A regional grid company needs a sealed, oil-filled three-phase distribution transformer for small outdoor substations. Each unit steps a 6 kV feeder down to 400 V for a block of housing or a workshop. The sites are remote, and nobody will top up or dry the oil, so the unit must stay closed through hot summers at full load and through hard winters. A fitter must be able to correct the output voltage with the unit dead, without opening the tank. The units travel by lorry, are lifted by crane, and are then pushed into place on rails that may run either way. Each stands in a locked cell, so its terminals may be bare.

| Need | Target or limit |
|---|---|
| Rating | 1000 kVA, 50 Hz, 6000/400 V, Dyn11 |
| Voltage settings | five, 2.3 to 2.7% apart |
| Loss at full load | at most 10.5 kW |
| Impedance | 5 to 6.5% |
| Short circuit at the 400 V terminals | 2 s |
| 6 kV side tests | 25 kV for a minute, 60 kV impulse |
| Ambient; top-oil rise | -45 to +40 °C; at most 60 K |
| Length x width x height | at most 1750 x 1100 x 2200 mm |
| Mass with oil | at most 3000 kg |
| Transport | level jolts of 1 g |
| Rails | gauge 820 mm, both ways |
| 400 V cables | NEMA four-hole pads, 14.5 mm holes at 44.45 mm |
| 6 kV cables | lugs for an M12 stud |
| Volume | 500 a year |
| Works cost | at most €14,000 |

**Design reasoning**

The rating sets the currents. On the 400 V side, 1,000,000 / (√3 x 400) = 1443 A. On the 6 kV side it is 96 A in the line and 56 A in each delta winding. The harder question is the oil. A tank of this size holds about 675 litres, and oil grows by about 0.00075 a kelvin, so every kelvin moves half a litre. From a closing temperature of 45 °C down to -45 °C it shrinks by 46 litres. At full load on a hot day it grows by about 22.

**Where the oil goes**

A gas cushion over the oil is the obvious answer. If I hold it to 0.15 bar, it needs 22 x 1.15 / 0.15 = 169 litres. Over the tank's 0.6 m² that is 280 mm more height, which takes the unit past 2200. A higher pressure would shrink the cushion but thicken the walls, and mass is tight already. So I fill the tank completely and let its cooling fins breathe.

The fins are wanted anyway. At about 250 W/m², 9.5 kW of loss needs 38 m². I use 52 hollow fins, 250 deep and 1200 high: 52 x 2 x 0.25 x 1.2 = 31 m². The plain walls, ribs and cover bring it to an estimated 40. All the deep fins stand on the long sides. On the ends they would make the tank 1845 long, so the ends get flat welded ribs of 50 and 75.

The growth is 0.42 litre a fin, which widens its 8 mm oil way by 1.4 on average. The cold closes it by 3 on average and by more in the middle, so I don't make it narrower. The sheet is 1.5 mm S355MC, with a yield of 355. Sheet of 1.75 in S235 would weigh 67 kg more, and would bear 219 MPa in its folds when the relief valve opens at 0.15 bar, against a yield of 235. Stress at a given pressure goes with the inverse square of thickness, so the thinner sheet then bears 219 x (1.75/1.5)² = 298 MPa, and in S235 it would yield before the valve opened. In service I estimate 200 MPa, as thinner fins give way to the oil's growth at a lower pressure. The valve's seat has a mean diameter of 42, so 0.15 bar lifts it with 21 N, nearly all of it held by a spring.

**Core and coils**

I choose 22 turns on the 400 V side, or 231 / 22 = 10.5 V a turn. A six-step core in a 200 circle has 287 cm² gross and 276 of steel, which gives 10.5 / (4.44 x 50 x 0.0276) = 1.71 T. With 21 turns it would be 1.8 T, too near saturation. The 6 kV winding then has 572 turns, with two steps of 14 either way, 2.45% each.

The cost aim decides the 6 kV conductor. With 600 turns of 1.1 m and two aluminium strips of 12 x 2.2, the three windings hold about 280 kg of metal. Copper of the same loss would weigh about 580 kg, and at roughly €9 a kilogram it would take over a third of the cost aim. The inner winding is copper foil, 790 x 0.8, at 2.3 A/mm². Aluminium foil there would have to be about 1.3 thick and would push each coil out by 11. The coils stand only 12 apart, so they would collide.

The 13 mm gap between the windings holds a barrier tube for the voltage tests, and with the windings' depth it sets the impedance, which I estimate at 5.8%. A short circuit then draws 1443 / 0.058 = 25 kA. In the foil that is 39 A/mm², which heats it by about 20 K in 2 s. Force matters more than heat. Four screws press each coil through disc springs, which follow the paper as it shrinks, and glass bands hold each coil's two bars together.

**Through the cover**

Each 400 V conductor is an M42 copper stem in porcelain. A closed ring of mild steel round one stem would heat in its field, so all four pass through a stainless plate welded into the cover. A slit brass flag clamps on each stem and carries the four-hole pad. The 6 kV studs stand 225 apart, which leaves 169 between their 56 mm caps.

For the voltage settings, a link board under the cover would be cheaper, but it means opening the tank. I use a hand switch instead: a handle outside, a shaft with two O-rings, and three sprung copper rings that each bridge two of six contacts. A cone-pointed screw locks it in five countersinks.

The core and coils hang from the cover, so one lift takes out everything, with 9.3 kN on each of two lugs. In the tank the core's feet fit over pointed pins and stand on rubber, so the cover has the only hard seat. For the lorry, 1 g on about 1770 kg is 17.4 kN. Half goes to the pins, and two stays under the cover take 4.35 kN each. The stay's tongue bends over at most 35 mm, as the hangers' setting varies: 4350 x 35 / 900 = 169 MPa, against a yield of 235.

**Standing and rolling**

Each of four cast-iron rollers sits in a square box of 130 between skid channels and cross plates. Its axle fits either pair of holes, so the gauge is 820 both ways. At 7.7 kN a roller, the 23.8 mm C45 axle bears about 163 MPa. Uneven rails can leave two rollers carrying all, and 326 MPa is over the 305 or so of normalised C45. Before release the axle must be specified quenched and tempered, or made thicker.

**Making it**

At 500 a year there are 26,000 deep fins, which pays for folding them from strip on a corrugator. The thin strip is never butt-welded at an upright seam: it laps onto 3 mm plate. Frames, cover and flange are laser-cut, and the rounded bands are rolled. Core sheets are sheared and stacked; coils are wound. Porcelain is turned or pressed, then fired. Most round fittings are turned from bar; the copper stems and the flags are forged. Standard screws, O-rings, disc springs, crimp connectors and the float are bought.

The tank is welded, leak-tested and painted first. The lower yoke and limbs are stacked and clamped, the coils lowered on, and the upper yoke laced in. The cover, with bushings and switch fitted, goes onto the clamps and the leads are bolted up. The whole is dried, retightened, lowered into the tank, filled under vacuum and closed. The flags go on last.

**Check against the brief**

- Voltages and settings: met by the turns; ratio 26.0 against 25.98, steps 2.45%, inside 2.3 to 2.7. Dyn11 is met by the connections: the delta runs A to B, B to C, C to A, and the star is wound the other way round. Whether it carries 1000 kVA is to be tested in a heat run.
- Loss: to be tested; I estimate 9.5 kW.
- Impedance, short circuit and voltage tests: to be tested.
- Ambient and oil rise: to be tested. The tank should shed about 10 kW at 60 K, a thin margin. I estimate 0.07 bar in the hot oil, which leaves the 0.15 bar valve shut.
- Size: met, 1575 x 980 x 1975 over eyes, skids and flags, against 1750 x 1100 x 2200; 1015 wide once the axles are turned across.
- Mass: missed. I expect 3.03 to 3.13 t; generous conductors are the cause. Before release core and coils must be laid out anew to shed 30 to 130 kg, with the loss still within the tank's 10 kW. The model doesn't have this change yet.
- Transport: to be tested; the cover's own bending is not worked out, and must be before release.
- Crane: not shown. Each of four eyes takes 7.7 kN on upright slings; the eyes and their welds must still be worked out, for sloping slings too.
- Rails, pads and studs: met in size, with rollers 820 apart both ways, four 14.5 mm holes at 44.45, and M12. The axles' steel stays open.
- Cost: not costed; it must be priced against the €14,000 before release. Aluminium windings, folded fins and common bar sizes serve it. Breaking the large plates' edges by hand adds work.

The fins are the weak spot, with a margin of only 1.2 on yield when the valve opens. At 0.3 bar the tank should stay tight but the fins take a set, so the leak test uses 0.2 bar, and a pressure-cycle test must prove them. The yokes' laps stand 0.5 open at the mitres so that the limbs' laps seat, which costs some no-load current. One phase's tap leads cross and must be laid over one another by hand. Changing a seal of the switch means lowering the oil and lifting the cover.

design.py (build123d, millimetres) builds the pieces and their assembly, and ends with product, the parts list, where each made piece names the folder of its shop programs. Its other words: bodies: what moves as one, the first standing still; joins: how the copies of a body hold; joints: a tree, each at 0 in the pose drawn; after: joints that move first; holds_by: the pair that keeps a setting, or hand, or load; stops: copies that meet at the end of a range; followers: pushed along until they touch; rolls: how it runs on the floor; springs: their two ends; order: each copy with the way it comes from, and how far; show: about six seconds of the product at work; comes_out: pulls right out; along: threaded on before the wire is fixed; yearly: how many are made in a year; spec: the ratings, loads, sizes and flows of such a product; tools: tool points with their payload; harnesses: wires and cables with their ends, holds and runs, cut to length; fills: oil, gas, sand, potting or vacuum in a vessel, not drawn. Part 1 of 5:

FILE: design.py
"""Sealed three-phase oil transformer with a corrugated tank: 1000 kVA, 6/0.4 kV, Dyn11. The LV side is -y."""
from math import acos, asin, atan2, copysign, cos, degrees, hypot, radians, sin, sqrt, tan

from build123d import *


# ---- Skids and rollers
GAUGE = 820
ROLLER_D, ROLLER_W, ROLLER_BORE, ROLLER_CHAMFER, SPACER_D, SPACER_T = 120, 46, 24, 3, 30, 2.5
AXLE_D, AXLE_HOLE, AXLE_M, AXLE_THREAD = 23.8, 24.5, 16, 27
BOX = 130  # the square that each roller stands in, along or across the skid
SKID_L, SKID_H, SKID_W, SKID_T, SKID_Z = 980, 60, 40, 5, 25
AXLE_GRIP, SPACER_L = BOX + 2 * SKID_T + 1, (BOX - ROLLER_W) / 2 - 1
AXLE_RISE = ROLLER_D / 2 - SKID_Z - SKID_H / 2  # above the skid's middle
ANCHOR_D, ANCHOR_OUT, ANCHOR_Y = 14, 24, 465
GUSSET_L, GUSSET_H, GUSSET_T, GUSSET_TOE, GUSSET_TIP, GUSSET_NOTCH = 120, 85, 8, 6, 10, 15

# ---- Tank. All its outlines are rounded about the same four corner centres.
CORNER_X, CORNER_Y = 538, 102
INSIDE_R, BAND_R, TOP_BAND_R = 130, 135, 138  # inside, and outside the tray and the top band
FLOOR_T, FLOOR_RIM, FLOOR_CHAMFER = 5, 5, 80
TRAY_H, WALL_H, TOP_BAND_H = 220, 1220, 58
FLANGE_R, FLANGE_T, COVER_T = 192, 10, 8
EDGE_BREAK = 0.4  # on the open cut edges of what is too large to tumble; dressed by hand before welding and painting
GASKET_T, GASKET_GAP = 5, 4  # free and squeezed
SEAL_T, SEAL_GAP = 2.5, 2  # the same for the thin seals
THREAD_MOUTH = 1.5  # the plain lead-in under a seal's recess
GASKET_R, STOP_R, STOP_GAP = (135, 160), 186, 4
FLOOR_Z = SKID_Z + SKID_H
TRAY_Z = FLOOR_Z + FLOOR_T
WALL_Z = TRAY_Z + TRAY_H
TOP_BAND_Z = WALL_Z + WALL_H
FLANGE_Z = TOP_BAND_Z + TOP_BAND_H
COVER_Z = FLANGE_Z + FLANGE_T + GASKET_GAP
TOP = COVER_Z + COVER_T
BAND_X, BAND_Y = CORNER_X + BAND_R, CORNER_Y + BAND_R
FRAME_Z, FRAME_W, FRAME_T, FRAME_PLAY, FRAME_NOTCH_W = 265, 65, 15, 4, 150
GUIDE_T, GUIDE_LAND, GUIDE_ANGLE, FOOT_GUIDE_W, CLAMP_GUIDE_W, CLAMP_GUIDE_H = 10, 3, 30, 38, 60, 40
BOLT_R, SIDE_BOLTS, SIDE_PITCH, END_BOLTS, END_PITCH, CORNER_BOLTS = 174, 14, 77.5, 4, 66, (14, 39, 65)

# ---- Corrugated wall
# The 52 deep fins are the oil's room to swell. Sealed at 45 C, it grows by 22 litres at full load on a hot day (0.07 bar) and shrinks by 46 at -45 C (-0.15 bar).
# With the oil's head the folds then bear about 200 and 155 MPa (von Mises), and 298 when the valve opens at 0.15 bar. The oil way stays 2.6 open in the cold.
WALL_T, FIN_GAP, FIN_PITCH, FIN_RIM = 1.5, 8, 41.5, 10
FIN_W = FIN_GAP + 2 * WALL_T
DEEP, SHALLOW, END_DEPTH = 250, 50, 75
SIDE_FINS, SIDE_END, END_FINS, PANEL_GAP = 12, 15, 5, 60
SEAM_W, BACKING_T, BACKING_SHORT = 76, 3, 20  # every seam of the thin strip lies on plate this thick
WALL_R, FOLD_R = INSIDE_R + BACKING_T, 131.6  # from the corner centres to the inside of the side panels and of the fanned folds
FOLD_FAN, FOLD_END, FACET_STEP, FACETS, RIB_ASIDE = 6, 15, 18, 4, 14
FACET_HEADINGS = [(k + 1) * FACET_STEP for k in range(FACETS)]
END_LEG, END_BEND_R, OIL_SLOT_L = 18, 30, 200
OIL_SLOT_PITCH = WALL_H - 2 * (FIN_RIM + WALL_T) - OIL_SLOT_L
SPOT_D, SPOT_DEPTH, SPOTS, SPOT_PITCH = 8, 0.3, 10, 110
ROD_D, ROD_L, ROD_Y = 6, 1170, 479

# ---- Lifting gear, along a radius of each corner
EYE_SPLAY, EYE_T, EYE_R, EYE_D, EYE_W, EYE_H, EYE_NECK = 35, 10, 237, 56, 96, 100, 35
BEAK_L, BEAK_DROP, BEAK_ROOT, BEAK_TIP = 15, 15, 11, 5
STRAP_W, STRAP_Z, STRAP_FOOT_H = 40, 260, 88
STRAP_L = FLANGE_Z - EYE_H - STRAP_Z

# ---- Fittings of the top frame
LASH_X, LASH_DROP, LASH_W, LASH_OUT, LASH_HOLE = 5 * SIDE_PITCH, 30, 46, 60, 22
BOND_BOLT, BOND_W, BOND_T, BOND_R, BOND_TAIL = SIDE_BOLTS + 9, 25, 1, 2, 14
BOND_REACH, BOND_H = FLANGE_R - BOLT_R + BOND_R + BOND_T, TOP - FLANGE_Z + 2 * BOND_T

# ---- Fittings of the tray
DRAIN_X, DRAIN_Z, DRAIN_M, DRAIN_LIFT, CAP_TURNS = 0, 126, 30, 6, 32
DRAIN_BOSS_D, DRAIN_BOSS_H, DRAIN_PORT, DRAIN_SEAT_Z, DRAIN_THREAD_ZS, DRAIN_BORE = 56, 74, 20, 12, (31, 42), 32
DRAIN_NOSE_Z, DRAIN_NOSE_DS, STOP_SCREW_M, STOP_SCREW_L, STOP_SCREW_Z = 62, (33.5, 44), 6, 8, 68
DRAIN_HOLE, DRAIN_O_RING, DRAIN_GROOVE_Z, DRAIN_GROOVE_W = 22, (28, 2.5), 37, 3.15
PILOT_D, PILOT_L, PLUG_DISC_D, PLUG_DISC_T, PLUG_NECK_D, PLUG_THREAD_ZS = 10, 4, 25, 3, 20, (14, 33)
PLUG_HEX_H, PLUG_FLATS, PLUG_BORE, PLUG_PORT, PLUG_PLAY, PLUG_WAIST_D = 10, 36, 12, 9, 0.1, 26
PLUG_Z = DRAIN_SEAT_Z + SEAL_GAP
PLUG_HEX_Z, PLUG_SHOULDER_Z = DRAIN_BOSS_H - PLUG_Z, STOP_SCREW_Z - STOP_SCREW_M / 2 - DRAIN_LIFT - PLUG_Z
DRAIN_CAP_M, DRAIN_CAP_Z, DRAIN_CAP_FLATS, DRAIN_CAP_H, DRAIN_CAP_HOLE, DRAIN_CAP_THREAD, DRAIN_CAP_SEAL_DS = 48, 46, 55, 60, 56, 18, (44, 54)
OUTLET_M, OUTLET_L = 24, 16
OUTLET_Z, PLUG_PORT_Z = PLUG_HEX_Z + PLUG_HEX_H, (PLUG_DISC_T + PLUG_THREAD_ZS[0]) / 2
PLUG_TOP, PLUG_BORE_Z = OUTLET_Z + OUTLET_L, PLUG_PORT_Z - PLUG_PORT / 3
EARTH_X, EARTH_Z, EARTH_M, EARTH_BOSS_D, EARTH_BOSS_H = 200, 150, 12, 36, 26
PLATE_L, PLATE_H, PLATE_T, PLATE_Z, RIVET_PITCH, RIVET_HOLE = 130, 90, 1, 215, (116, 76), 3.3
HOLDER_L, HOLDER_OUT, HOLDER_T = 146, 20, 2

# ---- Core and clamps
PACKETS = [(190, 60), (175, 96), (155, 126), (130, 150), (100, 172), (60, 190)]  # sheet width, stack up to that step
CORE_W, CORE_T = PACKETS[0][0], PACKETS[-1][1]
BOOKS, STEP_LAP = 2, 10  # books of sheets in each packet, and how far neighbouring books overlap at a joint
LAP_PLAY = 0.35  # on each side of a lap; over the whole stack it comes to the 4% of air between the sheets
LAP_RELIEF = 0.7  # the yokes' laps are cut so much short, which opens their mitres by 0.5, more than the shear scatters: only the limbs' laps seat
LIMB_PITCH, WINDOW_H = 420, 860
LIMBS = (-LIMB_PITCH, 0, LIMB_PITCH)  # phases C, B, A
FOOT_L, FOOT_W, FOOT_H, FOOT_T, PAD_T = 380, 80, 30, 5, 5
MOUNT_L, MOUNT_W, MOUNT_T, MOUNT_GAP = 180, 60, 40, 35  # the rubber under each foot, free and under the active part's weight
FOOT_TOP = TRAY_Z + MOUNT_GAP + FOOT_T
LOCATOR_Y, LOCATOR_D, LOCATOR_L, LOCATOR_TIP_D, LOCATOR_TAPER_L = 163, 24, 70, 3, 25
CLAMP_L, CLAMP_H, CLAMP_W, CLAMP_T, LINER_T = 1150, 160, 50, 10, 2
CLAMP_Y = CORE_T / 2 + LINER_T
HOLE_LINE = 127  # y of the holes in the clamps' flanges
TIE_M, CLEAT_M = 16, 8
TIE_X, TIE_L, HANGER_X, HANGER_L = 210, 1010, 530, 260
CROSS_X, CROSS_PITCH, CROSS_L = 530, 50, 270  # beside the outer limbs, about the yoke's middle; 16 N m gives 5 kN a stud
STEP_STRIP_L, STEP_BLOCK_L, STEP_PLAY = 270, 90, 1  # the wood that fills the core's steps behind the clamps
LOWER_CLAMP_Z = FOOT_TOP + CLAMP_H / 2
LOWER_YOKE_Z = FOOT_TOP + PAD_T + CORE_W / 2
LIMB_L = WINDOW_H + CORE_W
CORE_Z = LOWER_YOKE_Z + LIMB_L / 2
UPPER_YOKE_Z, UPPER_CLAMP_Z = 2 * CORE_Z - LOWER_YOKE_Z, 2 * CORE_Z - LOWER_CLAMP_Z
CLAMP_TOP = UPPER_CLAMP_Z + CLAMP_H / 2
YOKE_BAND_X, YOKE_BAND_W, YOKE_BAND_T, YOKE_PAD_W = 160, 30, 2, 40
SLEEVE_BORE, SLEEVE_D, SLEEVE_L = 16, 22, 910
EARTH_STRIP_W, EARTH_STRIP_T, EARTH_STRIP_TAIL, EARTH_STRIP_R, EARTH_STRIP_IN = 25, 0.5, 14, 1, 70
EARTH_STRIP_REACH, EARTH_STRIP_DROP = HOLE_LINE - PACKETS[0][1] / 2, CLAMP_TOP - UPPER_YOKE_Z - PACKETS[1][0] / 2 + EARTH_STRIP_IN

# ---- Coils: inner and outer radii
LV_TURNS, HV_TURNS, TAP_TURNS = 22, 572, 14  # 10.5 V a turn at 1.7 T; ratio 26, in steps of 2.5%
COIL_H, TUBE_H, LV_COLLAR_H, HV_COLLAR_H = 810, 840, 10, 20
LV_H, HV_H = COIL_H - 2 * LV_COLLAR_H, COIL_H - 2 * HV_COLLAR_H
# At 75 C the LV foil loses 3.4 kW and the HV strip 3.8; with the core, bars and stray flux, 9.5 kW.
TUBE_R, LV_R, BARRIER_R, HV_R = (103, 105.9), (106, 134.5), (139.6, 142.4), (147.5, 203)  # 5.8% impedance
TUBE_FLATS, LV_BUILD = (95.1, 98), 20.5  # in front, where 22 turns of foil and paper pass between the two bars
LV_DUCT_R, HV_DUCT_R, CROSSOVER_W = (116.2, 124.3), (167.7, 172.8), 100
HV_LAYER, HV_TURN_PITCH, TAP_BREAK = 5, 12.2, 20  # ten layers of 60 turns
TAIL_W, TAIL_T, TAIL_PAPER, TAIL_RISE, TAIL_SLOT, WRAP_T = 12, 4.5, 1.5, 8, 16, 1
TAIL_FREE, TAIL_END_D, TAIL_END_L = 60, 8.2, 40  # from the coil's top to the connector, and the end that is pressed round for it
TAIL_R = HV_R[1] + TAIL_PAPER + TAIL_T / 2
STRIP_W, STRIP_T, STICK_W, STICK_T, STRIP_STEP, PHASE_BARRIER_T = 8, 5, 10, 8, 15, 5
STRIPS = (21, 24, 21)  # inside the barrier, on it, and in the HV winding; in front, bars and crossovers take the place of three
WEDGE_W, WEDGE_R, WEDGE_LEAD = 40, 102.9, 60
PRESS_T, PRESS_X, PRESS_Y, OIL_GROOVES, OIL_GROOVE_W, OIL_GROOVE_DEPTH = 20, 36, 172, 10, 16, 8
COIL_Z = CORE_Z - WINDOW_H / 2 + PRESS_T  # the upper ring stands 10 clear of the yoke
COIL_TOP = COIL_Z + COIL_H
BLOCK_W, BLOCK_R, BLOCK_ANGLE, DOWEL_RS, DOWEL_D, DOWEL_L = 40, 190, 60, (132, 157), 8, 30
GROOVE_EXIT = (46, 112)  # where the outermost grooves open to the ring's cut edge, which blunts the land beside them
BEAM_X, BEAM_W = 560, 30
BAND_RECESS = (44, 108, 7)  # length, width and corner radius
BLOCK_H = COIL_Z - PRESS_T - LOWER_CLAMP_Z - CLAMP_H / 2
BLOCK_ANGLES = (180 - BLOCK_ANGLE, 180 + BLOCK_ANGLE, BLOCK_ANGLE, -BLOCK_ANGLE)
# Four screws press each coil with 15.6 kN. Each closes six disc springs by 3.1, which keep 70% of that force when the paper shrinks by 1.
PRESS_M, PRESS_SCREW_L, PRESS_BLOCK_L, PRESS_BLOCK_H, SHOE_L, SHOE_T, SHOE_HOLE = 12, 45, 80, 15, 60, 4, 16.5
DISC_SPRING_DS, DISC_STACK_H = (16.3, 31.5), 11.6
THRUST_D, THRUST_T, THRUST_PILOT_D, THRUST_PILOT_L, THRUST_SEAT_D, THRUST_SEAT_DEPTH = 35, 7, 16, 22, 15, 3
PRESS_R = HOLE_LINE / sin(radians(BLOCK_ANGLE))
THRUST_Z = PRESS_BLOCK_H + SHOE_T + DISC_STACK_H  # above the upper ring

# ---- LV bushings: c, b, a, neutral. Heights count from the cover's top.
LV_PITCH, LV_Y, LV_HOLE, STEM_M = 135, -170, 70, 42
LV_XS = [k * LV_PITCH for k in (-1, 0, 1, 2)]
INSERT_W, WELD_PLAY = 120, 0.4  # the non-magnetic plate, and the play of what is welded into the cover
LV_BODY_H, LV_CAP_H, LV_RING_H, CUSHION_T = 64, 44, 26, 2
LV_FOOT_R, LV_WAIST, LV_RIB, LV_SHOULDER, LV_TOP_R = 56, (46, 34), (51, 37), (44, 48), 41  # radius, height
LV_BRIM_R, LV_BRIM_H, LV_CROWN_R, LV_GASKET_DS = 46.5, 15, 31.5, (66.5, 100)
LV_BORE_R, LV_SPIGOT_L, LV_GUIDE_R, LV_RING_R, LV_CUSHION_D, LV_CAP_SEAL_DS = 23, 11, 22, 50, 96, (42.5, 76)
GLAND_CORD, GLAND_STRETCH, GLAND_CONE, GLAND_STOP_T, GLAND_DROP = 5, 1, 5, 1, 2  # the O-ring on each stem and stud, and its seat
STEM_NUT_FLATS, STEM_NUT_H, STEM_WASHER_D, STEM_WASHER_T = 55, 25, 62, 3
PLAIN_RISE, STEM_NUT_RECESS = 6, 10  # the plain stem rises into the nut's recess, so the porcelains may be 6 too long or 7 too short
LV_CAP_Z = GASKET_GAP + LV_BODY_H + SEAL_GAP
LV_GLAND_Z = LV_CAP_Z + LV_CAP_H + GLAND_STOP_T
COLLAR_Z = -COVER_T - LV_RING_H - 2 * CUSHION_T
COLLAR_D, COLLAR_FLATS, COLLAR_T, PALM_H, PALM_T = 66, 50, 12, 85, 20
KEY_SLOT_DEPTH, KEY_SLOT_PLAY = 9, 2  # the slots in the porcelain that keep stems and studs from turning
FLAG_Z, FLAG_H, FLAG_W, FLAG_T, FLAG_BOSS_D, FLAG_BOSS_H, FLAG_GRIP, EAR_T = 164, 201, 80, 20, 54, 66, 50, 26
STEM_L, STEM_PLAIN = FLAG_Z + FLAG_GRIP - COLLAR_Z, LV_GLAND_Z + PLAIN_RISE - COLLAR_Z
FLAG_CORNER_R, FLAG_BOSS_TIP = 4, 92
FLAG_BACK = 20  # from the stem's axis to the blade's rear edge
FLAG_BOLTS = [(-40, 13), (-40, 41)]  # y, z; 20 N m gives 10 kN a bolt
FLAG_DRAFT, FLAG_THREAD, FLAG_BORE_L = 3, 55, 61
SLIT_W, SLIT_SAW_D, SLIT_CENTRE, CROSS_SLIT_Z, SLIT_END_D = 4, 125, (-73.5, 27), 55, 8  # the saw's centre is y, z
PAD_HOLE, PAD_PITCH, PAD_EDGE = 14.5, 44.45, 20  # NEMA four-hole pad, with the stock drill next over 9/16 in

# ---- LV bars lie in five layers in front of the upper clamp
BAR_W, BAR_T, BAR_BEND_R = 60, 8, 22
LINK_Y = LV_Y - PALM_T / 2 - BAR_T / 2
START_LEG_Y, NEUTRAL_Y, PHASE_Y, FINISH_LEG_Y = (LINK_Y + k * BAR_T for k in (2, 1, -1, -2))
START_Y, START_RISE, FINISH_RISE = -TUBE_FLATS[1] - BAR_T / 2, 40, 23
FINISH_Y = START_Y - BAR_T - LV_BUILD
PHASE_BAR_Z, RISER_H = 1330, 95
BAR_BAND_Z, BAR_BAND_W, BAR_BAND_T = 1249, 30, 2
LINK_HOLE, LINK_EDGE, LINK_PITCH = 13.5, 20, 40  # bar end 60
LINK_LAP, LINK_WELD_LAP, LINK_FOIL, BOW_R, BOW_ANGLE = 2 * LINK_EDGE + LINK_PITCH, 25, 0.5, 14, 60
RISER_TOP, PALM_Z = PHASE_BAR_Z + RISER_H, TOP + COLLAR_Z - COLLAR_T - PALM_H
LINK_FREE = PALM_Z - RISER_TOP
SUPPORT_X, SUPPORT_T, SUPPORT_H, SUPPORT_BACK, BAR_CLEAT_Y = 320, 30, 218, -160, -217
SUPPORT_BOLT_Z = 82  # above and below the line between the neutral and phase bars

# ---- HV bushings: C, B, A. Heights count from the cover's top.
HV_PITCH, HV_Y, HV_HOLE, HV_CIRCLE = 225, 170, 74, 123
HV_XS = [k * HV_PITCH for k in (-1, 0, 1)]
HV_BODY_H, HV_BODY_R, HV_FLANGE_H, HV_FLANGE_R, HV_NECK_R, HV_GASKET_DS = 175, 38, 18, 52, 24, (68, 100)
SHED_R, SHEDS, SHED_DRIP, SHED_RIM, SHED_RISES = 68, (71, 129), 2, 10, (20, 26)
HV_TAIL, HV_TAIL_R, HV_SPIGOT_L, HV_BORE_R, HV_STOP_D = 70, 30, 20, 7, 42
HV_CAP_Z, HV_CAP_H = GASKET_GAP + HV_BODY_H + GLAND_STOP_T, 19
STUD_KEY_L, STUD_KEY_W, STUD_KEY_T, STUD_KEY_HOLE = 45, 25, 12, 12.1
STUD_KEY_Z = GASKET_GAP - HV_TAIL + KEY_SLOT_DEPTH - CUSHION_T - STUD_KEY_T
HV_CAP_D, HV_CAP_BORE, HV_CAP_SKIRT, HV_CAP_WALL, HV_CAP_RIM_H, HV_CAP_DOME_H, HV_CAP_BOSS_R = 56, 12.5, 10, 2.5, 5, 8, 14
OIL_HOLE_D, OIL_HOLE_Z = 6, -45
HV_STUD_M, HV_STUD_TOP, HV_STUD_L, HV_STUD_THREADS = 12, 267, 386, (46, 78)
CLAW_W, CLAW_H, CLAW_TOE, CLAW_HEEL, CLAW_STUD_L = 24, 34, 19, (7, 15), 50

# ---- HV leads
LEAD_Y, LEAD_PITCH, LEAD_D, CLEAT_L, CLEAT_W, CLEAT_H, CLEAT_Z, POST_W = 196, 22, 9.4, 1080, 20, 30, 1350, 40
LINE_END_X = 93  # the two line ends stand apart from the taps
LEAD_XS = [-LINE_END_X, *[(k - 2.5) * LEAD_PITCH for k in range(6)], LINE_END_X]  # on each coil: end, six taps, start
POST_X = sum(LEAD_XS[-2:]) / 2
POST_XS = (POST_X - LIMB_PITCH, -POST_X, POST_X, LIMB_PITCH - POST_X)
CONNECTOR_L, AL_BARREL_D, AL_BARREL_L, CU_BARREL_L = 85, 16, 45, 32  # friction-welded, aluminium 50 to copper 25 mm2
JOINT_TUBE_DS, JOINT_TUBE_L, JOINT_TUBE_Z = (16.2, 21), 165, 3
CABLE_LUG_T, BARREL_D, BARREL_BORE, BARREL_L, BARREL_Z = 3, 10, 7, 15, 5.5  # tube lugs for 25 mm2
CABLE_LUG_W, CABLE_LUG_L, CABLE_LUG_TIP = {6: 14, 12: 19}, {6: 25, 12: 31}, {6: 8, 12: 12}
POST_L = LEAD_Y - CLEAT_W - CLAMP_Y - CLAMP_T
BRIDGE_X, BRIDGE_W, BRIDGE_H, DELTA_LANE = 260, 30, 30, 80
TAP_LANES = [(1 - k) * LEAD_PITCH for k in range(6)]
RAIL_X, RAIL_L, RAIL_W, RAIL_H, RAIL_SCREWS, RAIL_GRIP, RAIL_COUNTERBORE = LIMB_PITCH, 160, 70, 25, 4 * LEAD_PITCH, 6, 15
RAIL_TIE_Y, RAIL_TIE_HOLE = 82, 8
EARTH_STRIP_X = RAIL_SCREWS / 2 - RAIL_X  # on the LV side, the core's earth strip takes one of the rails' screw holes
FAN_IN, FRONT_RISE, REAR_RISE = 130, 150, 75  # how far before the switch and the studs the leads leave their lanes
BATTEN_W, BATTEN_T, BATTEN_LANE, BATTEN_TIES = 45, 10, 148, (-220, -70, 80)  # it carries the long delta lead over the taps, clear of the wall
TAP_LEAD_Z = CLAMP_TOP + BRIDGE_H
BATTEN_Z = TAP_LEAD_Z + BRIDGE_H

# ---- Tap switch. Heights count from the cover's top
SWITCH_X, TAP_STEP, TAPS = 35, 18, 6
TAP_RANGE = TAP_STEP * (TAPS - 2) / 2
PHASE_ANGLES = (210, 90, -30)
CONTACT_R, CONTACT_D, CONTACT_L, CONTACT_M, CONTACT_HOLE, CONTACT_STUD_L = 70, 12, 46, 6, 6.2, 22
CONTACT_FLAT, CONTACT_FLAT_L = 3, 16
LUG_SCREW_Z = CONTACT_FLAT_L / 2 - CONTACT_L
RING_D, RING_BORE, RING_H = 40, 34, 14
RING_R = CONTACT_R * cos(radians(TAP_STEP / 2)) - sqrt(((RING_D + CONTACT_D) / 2) ** 2 - (CONTACT_R * sin(radians(TAP_STEP / 2))) ** 2)
SOCKET_R, SOCKET_D, SOCKET_BORE, SOCKET_FLOOR_R, PLUNGER_D, PLUNGER_L, PLUNGER_DOME_R = 44.6, 31.5, 9, 34, 8.8, 13, 10
PLUNGER_R = RING_R + RING_BORE / 2 - PLUNGER_L
CONTACT_SPRING_DS, CONTACT_SPRING_COILS, CONTACT_SPRING_FREE = (6, 8.4), 7, 18.7
SPRING_SEAT_R = SOCKET_FLOOR_R - (SOCKET_BORE - CONTACT_SPRING_DS[1]) / 2 * tan(radians(31))
BASE_Z, BASE_T, BASE_R, BASE_SEAT_Z, NECK_M, NECK_TOP = -80, 12, 84, -36, 30, 26
BELL_TOP_R, BELL_RIM_R, BELL_WALL, NECK_LEAD, VENT_D, VENT_Z, SWITCH_GASKET_D = 30, 58, 10, 1.5, 6, -40, 58
NECK_STOP_D, NECK_FLANGE_D, NECK_FLANGE_Z, ANCHOR_GROOVE_D, ANCHOR_GROOVE_ZS = 40, 62, -20, 23, (-30, -25)
DRIVE_Z, DRIVE_T, DRIVE_R, DRIVE_HUB_D, DRIVE_HUB_H, DRIVE_PIN_Z, CROSS_PIN_D = -95, 8, 61, 32, 30, -73, 4
SHAFT_D, SHAFT_PLAY, SHAFT_TOP, SHAFT_COLLAR_D, SHAFT_COLLAR_T = 16, 0.1, 56, 24, 8
O_RING_ZS, O_RING_CORD, O_GROOVE_D, O_GROOVE_W = (-6, 12), 2, 13, 2.65
MOUTH_FLARE, MOUTH_L, MOUTH_BLEND_R = 1, 3, 2  # the O-rings' lead-in at both ends of the neck's bore: 18 degrees, ISO 3601-2
INDEX_D, INDEX_T, INDEX_R, INDEX_HOLE, INDEX_SINK = 100, 6, 40, 4, 12
KEYWAY_W, KEYWAY_DEPTH, KEY_PLAY = 6, 3, 0.3
HANDLE_D, HANDLE_H, HANDLE_PIN_Z, NOSE_L, NOSE_W, NOSE_TOP, STOP_PIN_D, STOP_PIN_L, LOCK_TURNS = 40, 39, 45, 20, 16, 38, 6, 16, 5
HANDLE_Z, HANDLE_EDGE_R, HANDLE_BORE_L, HANDLE_TAIL = NECK_TOP + 0.6, 8, 31, 60
NOSE_LOW, NOSE_HIGH = INDEX_T + 2 - NECK_TOP, NOSE_TOP - NECK_TOP  # from the knob's underside
LOCK_M, LOCK_L, LOCK_HEAD_D, LOCK_HEAD_H, LOCK_POINT_D = 8, 38, 18, 10, 0.6
LOCK_Z = INDEX_T - (INDEX_SINK - LOCK_M) / 2
STOP_ANGLE = TAP_RANGE + degrees(asin((NOSE_W + STOP_PIN_D) / 2 / INDEX_R))

# ---- Other fittings of the cover. Heights count from its top.
LUG_X, LUG_W, LUG_H, LUG_T, LUG_HOLE = 473, 62, 60, 10, 26
LUG_Y = -4  # over the active part's centre of mass, so that it hangs plumb
POCKET_X, POCKET_D, POCKET_T, POCKET_TOP, POCKET_L, POCKET_SLOT, POCKET_BOTTOM_T = 643, 26, 3, 54, 165, (12, 30), 5
POCKET_CHAMFER, STOPPER_DS, STOPPER_H, STOPPER_WALL, STOPPER_EARS = 0.8, (19, 20.6), 12, 3, (40, 11, 4)
HANGER_M, HANGER_BOSS_D, HANGER_BOSS_H, RIB_L, RIB_H, RIB_TOE = 16, 32, 30, 400, 40, 10
STAY_X, STAY_W, STAY_T, STAY_BEND_R, STAY_TOE_X, STAY_TONGUE_W = 576, 190, 6, 8, 540, 150
STAY_M, STAY_PITCH, STAY_SLOT_L, STAY_BOLT_H, STAY_PLAY = 12, 100, 26, 40, 10
BRACKET_H, BRACKET_EAR = 60, 22
FITTING_Z = 18  # the height of the gauge's boss and of the filler neck
GAUGE_AT, GAUGE_M, GAUGE_BOSS_D, GAUGE_FLATS, GAUGE_HEX_H, GAUGE_SPIGOT_H = (-595, -130), 30, 48, 41, 10, 8
GAUGE_SEAL_D, GAUGE_BORE, GAUGE_PORT_D, GAUGE_PORT_R, DOME_M, DOME_THREAD = 36, 4.3, 4, 8, 27, 10
DOME_D, DOME_H, DOME_T, MARKER_D, MARKER_H = 32, 45, 3, 22, 14
LEVEL_MARK_Z, LEVEL_MARK_W, LEVEL_MARK_DEPTH = 25, 0.8, 0.3
FLOAT_D, FLOAT_H, FLOAT_ROD_D, FLOAT_ROD_HOLE, FLOAT_ROD_L, FLOAT_ROD_IN = 26, 70, 4, 4.1, 96, 10
GAUGE_TOP = GAUGE_HEX_H + GAUGE_SPIGOT_H
MARKER_Z = FITTING_Z + GAUGE_HEX_H + DOME_H - DOME_T - MARKER_H
FLOAT_DROP = DOME_H - DOME_T - MARKER_H - GAUGE_SPIGOT_H
FILLER_AT, FILLER_D, FILLER_M, VALVE_FLATS, VALVE_HEX_H, DISC_D = (-436, -188), 60, 48, 60, 6, 100
DISC_RIM_H, DISC_CROWN_H, DISC_BOSS_R, DISC_H = 10, 12, 8, 18
FILLER_SEAL_D, VALVE_SEAL_DS, VALVE_M, VALVE_BORE, VALVE_GUIDE_D = 54, (37, 47), 8, 8.2, 12
VALVE_PORTS, VALVE_PORT_D, VALVE_PORT_R = 6, 7, 14
DISC_SEAT_R, DISC_LIP, DISC_LIP_Z, DISC_HOLLOW, DISC_HOLE_L = 24, 3, 2, 6, 13.5
SPIGOT_L, VALVE_STEM_L, VALVE_STEM_IN, VALVE_SPRING_L, VALVE_LIFT = 14, 88, 10, 36, 6
VALVE_SPRING_DS, VALVE_SPRING_COILS, VALVE_SPRING_FREE, VALVE_THREADS = (13.2, 16), 9, 49.5, (11, 22)
SEAT_H, SEAT_LAND, SEAT_BITE, VALVE_SEAL_T = 1, 0.5, 0.2, 2  # the lip that the spring presses into the seal
DISC_Z = FITTING_Z + VALVE_HEX_H + SEAT_H + VALVE_SEAL_T - SEAT_BITE
VALVE_SPRING_Z = FITTING_Z - SPIGOT_L - VALVE_SPRING_L

# ---- Standard parts by thread size
PITCH = {6: 1, 8: 1.25, 10: 1.5, 12: 1.75, 16: 2, 24: 2, 27: 1, 30: 2, 42: 3, 48: 2}  # fine from M24 up
TAP_DRILL = {6: 5, 8: 6.8, 12: 10.2, 16: 14, 27: 26, 30: 28, 42: 39, 48: 46}
CLEAR = {8: 9, 10: 11, 12: 14, 16: 18}
WIDE = {8: 10, 10: 12, 16: 20}  # clearance holes that take up the scatter of long chains
FLATS = {6: 10, 8: 13, 10: 16, 12: 18, 16: 24, 30: 46}
HEAD_H = {6: 4, 8: 5.3, 10: 6.4, 12: 7.5}
NUT_H = {6: 5.2, 8: 6.8, 10: 8.4, 12: 10.8, 16: 14.8}
WASHER_D = {6: (6.4, 12), 8: (8.4, 16), 10: (10.5, 20), 12: (13, 24), 16: (17, 30)}
WASHER_T = {6: 1.6, 8: 1.6, 10: 2, 12: 2.5, 16: 3}
CONICAL_D = {6: (6.4, 14), 10: (10.5, 23), 12: (13, 29)}
CONICAL_T = {6: 1.5, 10: 2.5, 12: 3}
DRAIN_TURNS = DRAIN_LIFT / PITCH[DRAIN_M]

SIDES = (-1, 1)
UP = (Align.CENTER, Align.CENTER, Align.MIN)
DOWN = (Align.CENTER, Align.CENTER, Align.MAX)


# ======== Shared sketches and plain shapes

def polar(radius, angle):
    return radius * cos(radians(angle)), radius * sin(radians(angle))


def outline(points, plane=Plane.XZ):
    """A closed sketch through (u, v) points; a third number rounds that corner."""
    with BuildSketch(plane) as sketch:
        with BuildLine():
            Polyline([point[:2] for point in points], close=True)
        make_face()
        for u, v, radius in (point for point in points if len(point) == 3):
            fillet(sketch.vertices().sort_by_distance((u, v, 0))[0], radius)
    return sketch.sketch


def tank_outline(radius, inner=None):
    with BuildSketch() as sketch:
        RectangleRounded(2 * (CORNER_X + radius), 2 * (CORNER_Y + radius), radius)
        if inner:
            RectangleRounded(2 * (CORNER_X + inner), 2 * (CORNER_Y + inner), inner, mode=Mode.SUBTRACT)
    return sketch.sketch


def channel_section(height, width, wall, plane):
    """The web's back lies on the plane's second axis, and the flanges point along its first."""
    with BuildSketch(plane) as sketch:
        Rectangle(width, height, align=(Align.MIN, Align.CENTER))
        with Locations((wall, 0)):
            Rectangle(width, height - 2 * wall, align=(Align.MIN, Align.CENTER), mode=Mode.SUBTRACT)
    return sketch.sketch


def rims(part, axis=Axis.Z):
    """The outer edges of a part's two end faces along an axis."""
    faces = part.faces().filter_by(axis).sort_by(axis)
    return faces[0].outer_wire().edges() + faces[-1].outer_wire().edges()


def cover_bolt_points():
    sides = [((k - (SIDE_BOLTS - 1) / 2) * SIDE_PITCH, s * (CORNER_Y + BOLT_R)) for s in SIDES for k in range(SIDE_BOLTS)]
    ends = [(s * (CORNER_X + BOLT_R), (k - (END_BOLTS - 1) / 2) * END_PITCH) for s in SIDES for k in range(END_BOLTS)]
    arc = [polar(BOLT_R, 90 - angle) for angle in CORNER_BOLTS]
    return sides + ends + [(sx * (CORNER_X + x), sy * (CORNER_Y + y)) for sx in SIDES for sy in SIDES for x, y in arc]


def ring(bore, outside, height, lead=0.0):
    with BuildPart() as part:
        with BuildSketch():
            Circle(outside / 2)
            Circle(bore / 2, mode=Mode.SUBTRACT)
        extrude(amount=height)
        if lead:
            chamfer(part.edges().filter_by(GeomType.CIRCLE).group_by(SortBy.RADIUS)[-1], lead)
    return part.part


def turned(points):
    """A solid of revolution about z through (radius, z) points."""
    with BuildPart() as part:
        revolve(outline(points), Axis.Z)
    return part.part


def drilling(diameter, depth):
    """The room of a blind hole that rises from z = 0 and ends in the drill's point."""
    r = diameter / 2
    return turned([(0, 0), (r, 0), (r, depth), (0, depth + r * tan(radians(31)))])


def relief(size):
    """Diameter and width of the groove that a male thread runs out into."""
    return size - 1.5 * PITCH[size], PITCH[size] + 1


def threaded_end(size, shoulder, tip):
    """The outline of a male thread, from the relief at its shoulder to the chamfer at its tip."""
    (neck, width), r, way = relief(size), size / 2, copysign(1, tip - shoulder)
    return [(neck / 2, shoulder), (neck / 2, shoulder + way * width), (r, shoulder + way * width), (r, tip - way * (r - neck / 2)), (neck / 2, tip)]


def tapped_boss(size, outside, height, seal=None):
    """It is welded on at z = 0. A recess in its mouth holds the flat seal and limits the squeeze."""
    with BuildPart() as part:
        Cylinder(outside / 2, height, align=UP)
        chamfer(part.edges().sort_by(Axis.Z)[-1], 0.5)
        Hole(size / 2)
        if seal:
            with Locations((0, 0, height)):
                CounterBoreHole(size / 2 + 0.25, seal / 2 + 0.75, SEAL_GAP, SEAL_GAP + THREAD_MOUTH)
    return part.part


def flat_seal(bore, outside, thickness):
    """A rubber ring at its free thickness, about its middle plane."""
    with BuildPart() as part:
        Cylinder(outside / 2, thickness)
        Hole(bore / 2)
    return part.part


def rod(diameter, length, lead=0.0, align=UP):
    with BuildPart() as part:
        Cylinder(diameter / 2, length, align=align)
        if lead:
            chamfer(part.edges().filter_by(GeomType.CIRCLE), lead)
    return part.part


def plate(length, width, thickness, holes=(), hole_d=0):
    with BuildPart() as part:
        with BuildSketch():
            Rectangle(length, width)
            if holes:
                with Locations(*holes):
                    Circle(hole_d / 2, mode=Mode.SUBTRACT)
        extrude(amount=thickness)
    return part.part


def hexagon(flats, height):
    """A hexagon on z = 0 with its corners chamfered."""
    corner, lead = 0.6 * flats, 0.06 * flats
    with BuildPart() as part:
        with BuildSketch():
            RegularPolygon(flats / 2, 6, major_radius=False)
        extrude(amount=height)
        land = 0.49 * flats
        lead = min(lead, height / 4)
        revolve(outline([(0, 0), (land, 0), (corner, lead), (corner, height - lead), (land, height), (0, height)]), Axis.Z, mode=Mode.INTERSECT)
    return part.part


# ======== Standard parts

def make_bolt(size, length):
    with BuildPart() as part:
        Cylinder(size / 2, length, align=DOWN)
        chamfer(part.edges().sort_by(Axis.Z)[0], 0.6)
        add(hexagon(FLATS[size], HEAD_H[size]))
    return part.part


def make_nut(size, height=None):
    with BuildPart() as part:
        add(hexagon(FLATS[size], height or NUT_H[size]))
        Hole(size / 2)
    return part.part


def make_insert_nut():
    with BuildPart() as part:  # ISO 7040 M16
        add(hexagon(FLATS[16], NUT_H[16]))
        with Locations((0, 0, NUT_H[16])):
            Cone(11.3, 9.6, 4.8, align=UP)
        Hole(8)
    return part.part


def make_cap_screw():
    with BuildPart() as part:  # ISO 4762 M8 x 16
        Cylinder(4, 16, align=DOWN)
        Cylinder(6.5, 8, align=UP)
        with BuildSketch(Plane.XY.offset(8)):
            RegularPolygon(3, 6, major_radius=False)
        extrude(amount=-4, mode=Mode.SUBTRACT)
    return part.part


def make_washer(size):
    return ring(*WASHER_D[size], WASHER_T[size])


def make_conical_washer(size):
    return ring(*CONICAL_D[size], CONICAL_T[size])  # as pressed flat


def make_stop_screw():
    with BuildPart() as part:  # ISO 4026 M6 x 8
        Cylinder(STOP_SCREW_M / 2, STOP_SCREW_L, align=DOWN)
        chamfer(part.edges().sort_by(Axis.Z)[0], 0.6)
        with BuildSketch():
            RegularPolygon(1.5, 6, major_radius=False)
        extrude(amount=-3, mode=Mode.SUBTRACT)
    return part.part


def make_cable_lug(size):
    """Its palm lies on z = 0, and its barrel points along -y."""
    width, reach, tip = CABLE_LUG_W[size], CABLE_LUG_L[size], CABLE_LUG_TIP[size]
    with BuildPart() as part:
        with BuildSketch():
            with Locations((0, tip)):
                RectangleRounded(width, tip + reach - BARREL_L + 2, 2, align=(Align.CENTER, Align.MAX))
            Circle(WASHER_D[size][0] / 2, mode=Mode.SUBTRACT)
        extrude(amount=CABLE_LUG_T)
        with Locations(Location((0, -reach, BARREL_Z), (90, 0, 0))):
            Cylinder(BARREL_D / 2, BARREL_L, align=DOWN)
            Hole(BARREL_BORE / 2, BARREL_L - 2)
    return part.part


def make_lead_connector():
    """Its aluminium barrel, from z = 0, is crimped on a winding's tail, and its copper barrel on the lead."""
    al, cu, neck = AL_BARREL_D / 2, BARREL_D / 2, CONNECTOR_L - CU_BARREL_L
    with BuildPart() as part:
        revolve(outline([(0, 0), (al, 0), (al, AL_BARREL_L), (cu, neck), (cu, CONNECTOR_L), (0, CONNECTOR_L)]), Axis.Z)
        Hole(TAIL_END_D / 2, TAIL_END_L + 1)
        with Locations((0, 0, CONNECTOR_L)):
            Hole(BARREL_BORE / 2, CU_BARREL_L - 2)
    return part.part


def make_rivet():
    grip = PLATE_T + HOLDER_T
    with BuildPart() as part:
        revolve(outline([(0, 1.8), (2.6, 1.8, 1.7), (2.6, 0), (1.5, 0), (1.5, -grip), (2.6, -grip), (2.6, -grip - 1.8, 1.7), (0, -grip - 1.8)]), Axis.Z)
    return part.part


def make_weld_stud():
    """ISO 13918 PD M10, with the collar that its ferrule casts."""
    return turned([(0, 0), (6.5, 0), (6.5, 4, 1), (5, 4), (5, CLAW_STUD_L - 1), (4, CLAW_STUD_L), (0, CLAW_STUD_L)])


def make_o_ring(bore, cord):
    with BuildPart() as part:
        Torus((bore + cord) / 2, cord / 2)
    return part.part


# ======== Skids and rollers

def make_skid_channel():
    with BuildPart() as part:
        extrude(channel_section(SKID_H, SKID_W, SKID_T, Plane.XZ), SKID_L / 2, both=True)
        chamfer(rims(part, Axis.Y), EDGE_BREAK)
        with Locations(*[(ANCHOR_OUT, s * ANCHOR_Y) for s in SIDES]):
            Hole(ANCHOR_D / 2)
        chamfer(part.edges().filter_by(GeomType.CIRCLE), EDGE_BREAK)
        with BuildSketch(Plane.YZ):
            with Locations(*[(s * GAUGE / 2, AXLE_RISE) for s in SIDES]):
                Circle(AXLE_HOLE / 2)
        extrude(amount=SKID_T, mode=Mode.SUBTRACT)
    return part.part


def make_cross_plate():
    """Its hole takes the axle when the roller is set across."""
    return plate(BOX, SKID_H, SKID_T, [(0, AXLE_RISE)], AXLE_HOLE)


def make_gusset():
    """The notch clears the floor's rim and its weld."""
    corners = [(GUSSET_NOTCH, 0), (GUSSET_L, 0), (GUSSET_L, GUSSET_TOE), (GUSSET_TIP, GUSSET_H), (0, GUSSET_H), (0, GUSSET_NOTCH)]
    with BuildPart() as part:
        extrude(outline(corners), GUSSET_T / 2, both=True)
    return part.part


def make_roller():
    with BuildPart() as part:
        add(flat_seal(ROLLER_BORE, ROLLER_D, ROLLER_W))
        chamfer(part.edges().filter_by(GeomType.CIRCLE).group_by(SortBy.RADIUS)[-1], ROLLER_CHAMFER)
        chamfer(part.edges().filter_by(GeomType.CIRCLE).group_by(SortBy.RADIUS)[0], 1)
    return part.part


def make_roller_spacer():
    return ring(SPACER_D - 2 * SPACER_T, SPACER_D, SPACER_L)


def make_axle():
    """A pin whose two nuts tighten on its shoulders, just outside the skid's webs"""
    r, shoulder = AXLE_D / 2, AXLE_GRIP / 2
    half = [(r, shoulder - 0.5), (r - 0.5, shoulder), *threaded_end(AXLE_M, shoulder, shoulder + AXLE_THREAD), (0, shoulder + AXLE_THREAD)]
    return turned([(x, -z) for x, z in reversed(half)] + half)


# ======== Tank

def make_floor():
    with BuildPart() as part:
        with BuildSketch() as sketch:
            Rectangle(2 * (BAND_X + FLOOR_RIM), 2 * (BAND_Y + FLOOR_RIM))
            chamfer(sketch.vertices(), FLOOR_CHAMFER)
        extrude(amount=FLOOR_T)
        chamfer(rims(part), EDGE_BREAK)
    return part.part


def half_band(height, outside=BAND_R):
    with BuildPart() as part:
        extrude(tank_outline(outside, INSIDE_R), height)
        split(bisect_by=Plane.XZ, keep=Keep.BOTTOM)
    return part.part


def make_front_tray_wall():
    return half_band(TRAY_H)


def make_rear_tray_wall():
    with BuildPart() as part:
        add(half_band(TRAY_H))
        with Locations(Location((DRAIN_X, BAND_Y, DRAIN_Z - TRAY_Z), (-90, 0, 0))):
            Hole(DRAIN_HOLE / 2)
    return part.part


def make_lower_frame():
    """Inside the tray's rim, it takes the thrust of the corrugated walls. The core's feet pass through its notches"""
    y, half = FOOT_L / 2 + FRAME_PLAY, FRAME_NOTCH_W / 2
    notch = outline([(-half - FRAME_W, y - FRAME_W), (half + FRAME_W, y - FRAME_W), (half, y, 30), (-half, y, 30)], Plane.XY)
    with BuildPart() as part:
        with BuildSketch():
            add(tank_outline(INSIDE_R, INSIDE_R - FRAME_W))
            with GridLocations(2 * LIMB_PITCH, 0, 2, 1), PolarLocations(0, 2):
                add(notch, mode=Mode.SUBTRACT)
        extrude(amount=FRAME_T)
    return part.part


def make_foot_guide():
    """A ramp on the lower frame that leads a core foot into its notch; x runs from the notch's edge to the wall"""
    height = GUIDE_LAND + FOOT_GUIDE_W / tan(radians(GUIDE_ANGLE))
    with BuildPart() as part:
        extrude(outline([(0, 0), (FOOT_GUIDE_W, 0), (FOOT_GUIDE_W, height, 2), (0, GUIDE_LAND)]), GUIDE_T / 2, both=True)
    return part.part


def make_clamp_guide():
    """A ramp that overhangs the lower frame and leads a lower clamp's end, and so the feet over their pins"""
    run = (CLAMP_GUIDE_H - GUIDE_LAND) * tan(radians(GUIDE_ANGLE))
    with BuildPart() as part:
        extrude(outline([(0, 0), (CLAMP_GUIDE_W, 0), (CLAMP_GUIDE_W, CLAMP_GUIDE_H, 10), (run, CLAMP_GUIDE_H), (0, GUIDE_LAND)]), GUIDE_T / 2, both=True)
    return part.part


def make_top_band():
    """It hangs from the flange and takes the thrust of the corrugated walls' upper edge."""
    return half_band(TOP_BAND_H, TOP_BAND_R)


def make_flange():
    with BuildPart() as part:
        extrude(tank_outline(FLANGE_R, INSIDE_R), FLANGE_T)
        chamfer(part.edges().filter_by(Plane.XY), EDGE_BREAK)
        with Locations(*cover_bolt_points()):
            Hole(WIDE[10] / 2)
    return part.part


def make_gasket_stop():
    """A wire outside the bolts that limits the gasket's squeeze"""
    x, y = CORNER_X + STOP_R, CORNER_Y + STOP_R
    with BuildPart() as part:
        with BuildLine() as path:
            FilletPolyline((x, STOP_GAP / 2), (x, y), (-x, y), (-x, STOP_GAP / 2), radius=STOP_R)
        with BuildSketch(Plane((x, STOP_GAP / 2, 0), z_dir=(0, 1, 0))):
            Circle(GASKET_GAP / 2)
        sweep(path=path.line)
    return part.part


def panel_length(count, end):
    return 2 * end + FIN_W + (count - 1) * FIN_PITCH


def corrugated(count, depth, end):
    """A wall on y = 0 with hollow fins toward +y. Their noses and welded ends are square"""
    foot = (Align.CENTER, Align.MIN, Align.MIN)
    with BuildPart() as part:
        Box(panel_length(count, end), WALL_T, WALL_H, align=foot)
        with Locations((0, WALL_T, FIN_RIM)), GridLocations(FIN_PITCH, 0, count, 1):
            Box(FIN_W, depth, WALL_H - 2 * FIN_RIM, align=foot)
        with Locations((0, 0, FIN_RIM + WALL_T)), GridLocations(FIN_PITCH, 0, count, 1):
            Box(FIN_GAP, depth, WALL_H - 2 * (FIN_RIM + WALL_T), align=foot, mode=Mode.SUBTRACT)
    return part.part


def make_side_panel():
    return corrugated(SIDE_FINS, DEEP, SIDE_END)


def facet_corners(inset=0):
    """The bends of an end panel from its middle round the corner at +y, and last the edge of its leg."""
    faces = [(heading, WALL_R) for heading in (0, *FACET_HEADINGS)] + [(90 - FOLD_FAN, FOLD_R), (90, WALL_R)]
    corners = []
    for (heading, r), (next_heading, next_r) in zip(faces, faces[1:]):
        bend = radians(next_heading - heading)
        at = Vector(r - inset, (next_r - inset - (r - inset) * cos(bend)) / sin(bend)).rotate(Axis.Z, heading)
        corners.append((at.X, CORNER_Y + at.Y))
    return [*corners, (-END_LEG, CORNER_Y + WALL_R - inset)]

def facet(heading, radius):
    """A plane at mid height on a facet of the corner at +y, with its z into the tank."""
    out = Vector(*polar(1, heading))
    return Plane(Vector(0, CORNER_Y, WALL_H / 2) + out * radius, x_dir=out.rotate(Axis.Z, 90), z_dir=-out)


def make_end_panel():
    """One plate closes the tank's end and both its corners; its legs lie behind the fanned folds and the side panels' edges.

    The corrugator's walls are flat, so this one is bent from plain plate and its shallow fins are welded on"""
    (*outer, outer_end), (*inner, inner_end) = facet_corners(), facet_corners(BACKING_T)
    section = [(WALL_R, 0), *[(*at, END_BEND_R + BACKING_T) for at in outer], outer_end,
               inner_end, *[(*at, END_BEND_R) for at in reversed(inner)], (INSIDE_R, 0)]
    with BuildPart() as part:
        extrude(outline(section, Plane.XY), WALL_H, dir=(0, 0, 1))
        with Locations(*[facet(heading, WALL_R) for heading in FACET_HEADINGS]), GridLocations(0, SPOT_PITCH, 1, SPOTS):
            Cylinder(SPOT_D / 2, SPOT_DEPTH, align=UP, mode=Mode.SUBTRACT)  # the row of spot marks down each facet is engraved
        with Locations(facet(90 - FOLD_FAN, FOLD_R)), GridLocations(0, OIL_SLOT_PITCH, 1, 2):
            Box(FIN_GAP, OIL_SLOT_L, BACKING_T, align=UP, mode=Mode.SUBTRACT)  # oil to and from the fanned fold
        mirror(about=Plane.XZ)
    return part.part


def make_corner_rib():
    return plate(SHALLOW, BACKING_T, WALL_H - 2 * FIN_RIM)


def make_end_rib():
    return plate(END_DEPTH, BACKING_T, WALL_H - 2 * FIN_RIM)


def make_deep_fold():
    return corrugated(1, DEEP, FOLD_END)  # the last deep fin fans out, and so is a piece of its own


def make_seam_strip():
    return plate(SEAM_W, WALL_H, BACKING_T)


def make_side_backing():
    """It stands on the edge of the tray or the top band, behind a panel's plain rim"""
    with BuildPart() as part:
        Box(panel_length(SIDE_FINS, SIDE_END) - BACKING_SHORT, BACKING_T, FIN_RIM, align=(Align.CENTER, Align.MAX, Align.MIN))
    return part.part


def make_fin_rod():
    return rod(ROD_D, ROD_L)


def make_lifting_eye():
    """x runs out from the corner centre, z = 0 is the flange's underside."""
    inner, outer = EYE_R - EYE_W / 2, EYE_R + EYE_W / 2
    beak = [(outer, -BEAK_ROOT), (outer + BEAK_L - 2, -BEAK_DROP), (outer + BEAK_L, BEAK_TIP - BEAK_DROP), (outer - 4, 0)]
    with BuildPart() as part:
        extrude(outline([(TOP_BAND_R, 0), (TOP_BAND_R, -EYE_NECK), (inner, -EYE_NECK, 10), (inner, -EYE_H, 20), (outer, -EYE_H, 25), *beak]), EYE_T / 2, both=True)
        with Locations(Location((EYE_R, 0, -EYE_H / 2), (90, 0, 0))):
            Hole(EYE_D / 2)
    return part.part


def make_lifting_strap():
    return plate(STRAP_W, EYE_T, STRAP_L)


def make_strap_foot():
    outer = EYE_R + STRAP_W / 2
    with BuildPart() as part:
        extrude(outline([(BAND_R, 0), (BAND_R, -STRAP_FOOT_H), (outer, -STRAP_FOOT_H / 2, 6), (outer, 0)]), EYE_T / 2, both=True)
    return part.part


def make_lashing_lug():
    """x runs out from the top band, z = 0 is the flange's underside."""
    r = LASH_W / 2
    with BuildPart() as part:
        extrude(outline([(0, 0), (0, -LASH_DROP - r), (LASH_OUT, -LASH_DROP - r, r), (LASH_OUT, -LASH_DROP + r / 2, r), (FLANGE_R - TOP_BAND_R - 5, 0)]), LUG_T / 2, both=True)
        with Locations(Plane.XZ), Locations((LASH_OUT - r, -LASH_DROP)):
            Hole(LASH_HOLE / 2)
    return part.part


def make_locating_pin():
    r = LOCATOR_D / 2
    return turned([(0, 0), (r, 0), (r, LOCATOR_L - LOCATOR_TAPER_L), (LOCATOR_TIP_D / 2, LOCATOR_L), (0, LOCATOR_L)])


def drain_body():
    r, bore, (low, high), (mouth, nose) = DRAIN_BOSS_D / 2, DRAIN_BORE / 2, DRAIN_THREAD_ZS, (size / 2 for size in DRAIN_NOSE_DS)
    outside = [(r, 0), (r, DRAIN_CAP_Z), *threaded_end(DRAIN_CAP_M, DRAIN_CAP_Z, DRAIN_NOSE_Z), (nose, DRAIN_NOSE_Z), (nose, DRAIN_BOSS_H)]
    lead_in = [(mouth, DRAIN_BOSS_H), (mouth, DRAIN_NOSE_Z), (bore, DRAIN_NOSE_Z - 2), (bore, high)]
    seat = [(bore, low), (bore, DRAIN_SEAT_Z), (DRAIN_PORT / 2, DRAIN_SEAT_Z), (DRAIN_PORT / 2, 0)]
    return turned([*outside, *lead_in, (DRAIN_M / 2, high), (DRAIN_M / 2, low), *seat])


def make_drain_boss():
    """The body of the drain and sampling valve: port, seat, chamber, thread and O-ring bore inside, the cap's thread outside"""
    with BuildPart() as part:
        add(drain_body())
        with Locations(Location((DRAIN_NOSE_DS[1] / 2, 0, STOP_SCREW_Z), (0, 90, 0))):
            Hole(STOP_SCREW_M / 2, STOP_SCREW_L)
    return part.part


def make_drain_seal():
    return flat_seal(PILOT_D, PLUG_DISC_D, SEAL_T)


def make_drain_plug():
    """Its disc, at z = 0, shuts the port, and its hexagon lands on the boss once the seal is squeezed by a fifth.

    Backed off until its shoulder meets the stop screw, it passes oil through its bore to the hose thread"""
    (low, high), land = PLUG_THREAD_ZS, (DRAIN_BORE - PLUG_PLAY) / 2
    pilot = [(0, -PILOT_L), (PILOT_D / 2 - 1, -PILOT_L), (PILOT_D / 2, 1 - PILOT_L), (PILOT_D / 2, 0)]
    disc = [(PLUG_DISC_D / 2, 0), (PLUG_DISC_D / 2, PLUG_DISC_T), (PLUG_NECK_D / 2, PLUG_DISC_T), (PLUG_NECK_D / 2, low)]
    waist = [(land, high), (land, PLUG_SHOULDER_Z), (PLUG_WAIST_D / 2, PLUG_SHOULDER_Z), (PLUG_WAIST_D / 2, OUTLET_Z)]
    outlet = [*threaded_end(OUTLET_M, OUTLET_Z, PLUG_TOP), (0, PLUG_TOP)]
    with BuildPart() as part:
        revolve(outline([*pilot, *disc, *reversed(threaded_end(DRAIN_M, high, low)), *waist, *outlet]), Axis.Z)
        with Locations((0, 0, PLUG_HEX_Z)):
            add(hexagon(PLUG_FLATS, PLUG_HEX_H))
        with Locations((0, 0, DRAIN_GROOVE_Z)):
            add(flat_seal(DRAIN_O_RING[0], DRAIN_BOSS_D, DRAIN_GROOVE_W), mode=Mode.SUBTRACT)
        with Locations(Location((0, 0, PLUG_TOP), (180, 0, 0))):
            add(drilling(PLUG_BORE, PLUG_TOP - PLUG_BORE_Z), mode=Mode.SUBTRACT)
        with Locations(Plane.XZ), Locations((0, PLUG_PORT_Z)):
            Hole(PLUG_PORT / 2)
    return part.part


def make_drain_cap():
    """It screws onto the boss, guards the plug and is a second seal"""
    with BuildPart() as part:
        add(hexagon(DRAIN_CAP_FLATS, DRAIN_CAP_H))
        Hole(DRAIN_CAP_M / 2, DRAIN_CAP_THREAD)
        Hole(TAP_DRILL[DRAIN_CAP_M] / 2, DRAIN_CAP_HOLE)
    return part.part


def make_drain_cap_seal():
    return flat_seal(*DRAIN_CAP_SEAL_DS, SEAL_T)  # stretched into the thread's relief


def make_earth_boss():
    return tapped_boss(EARTH_M, EARTH_BOSS_D, EARTH_BOSS_H)


def rivet_points():
    return [(sx * RIVET_PITCH[0] / 2, sy * RIVET_PITCH[1] / 2) for sx in SIDES for sy in SIDES]
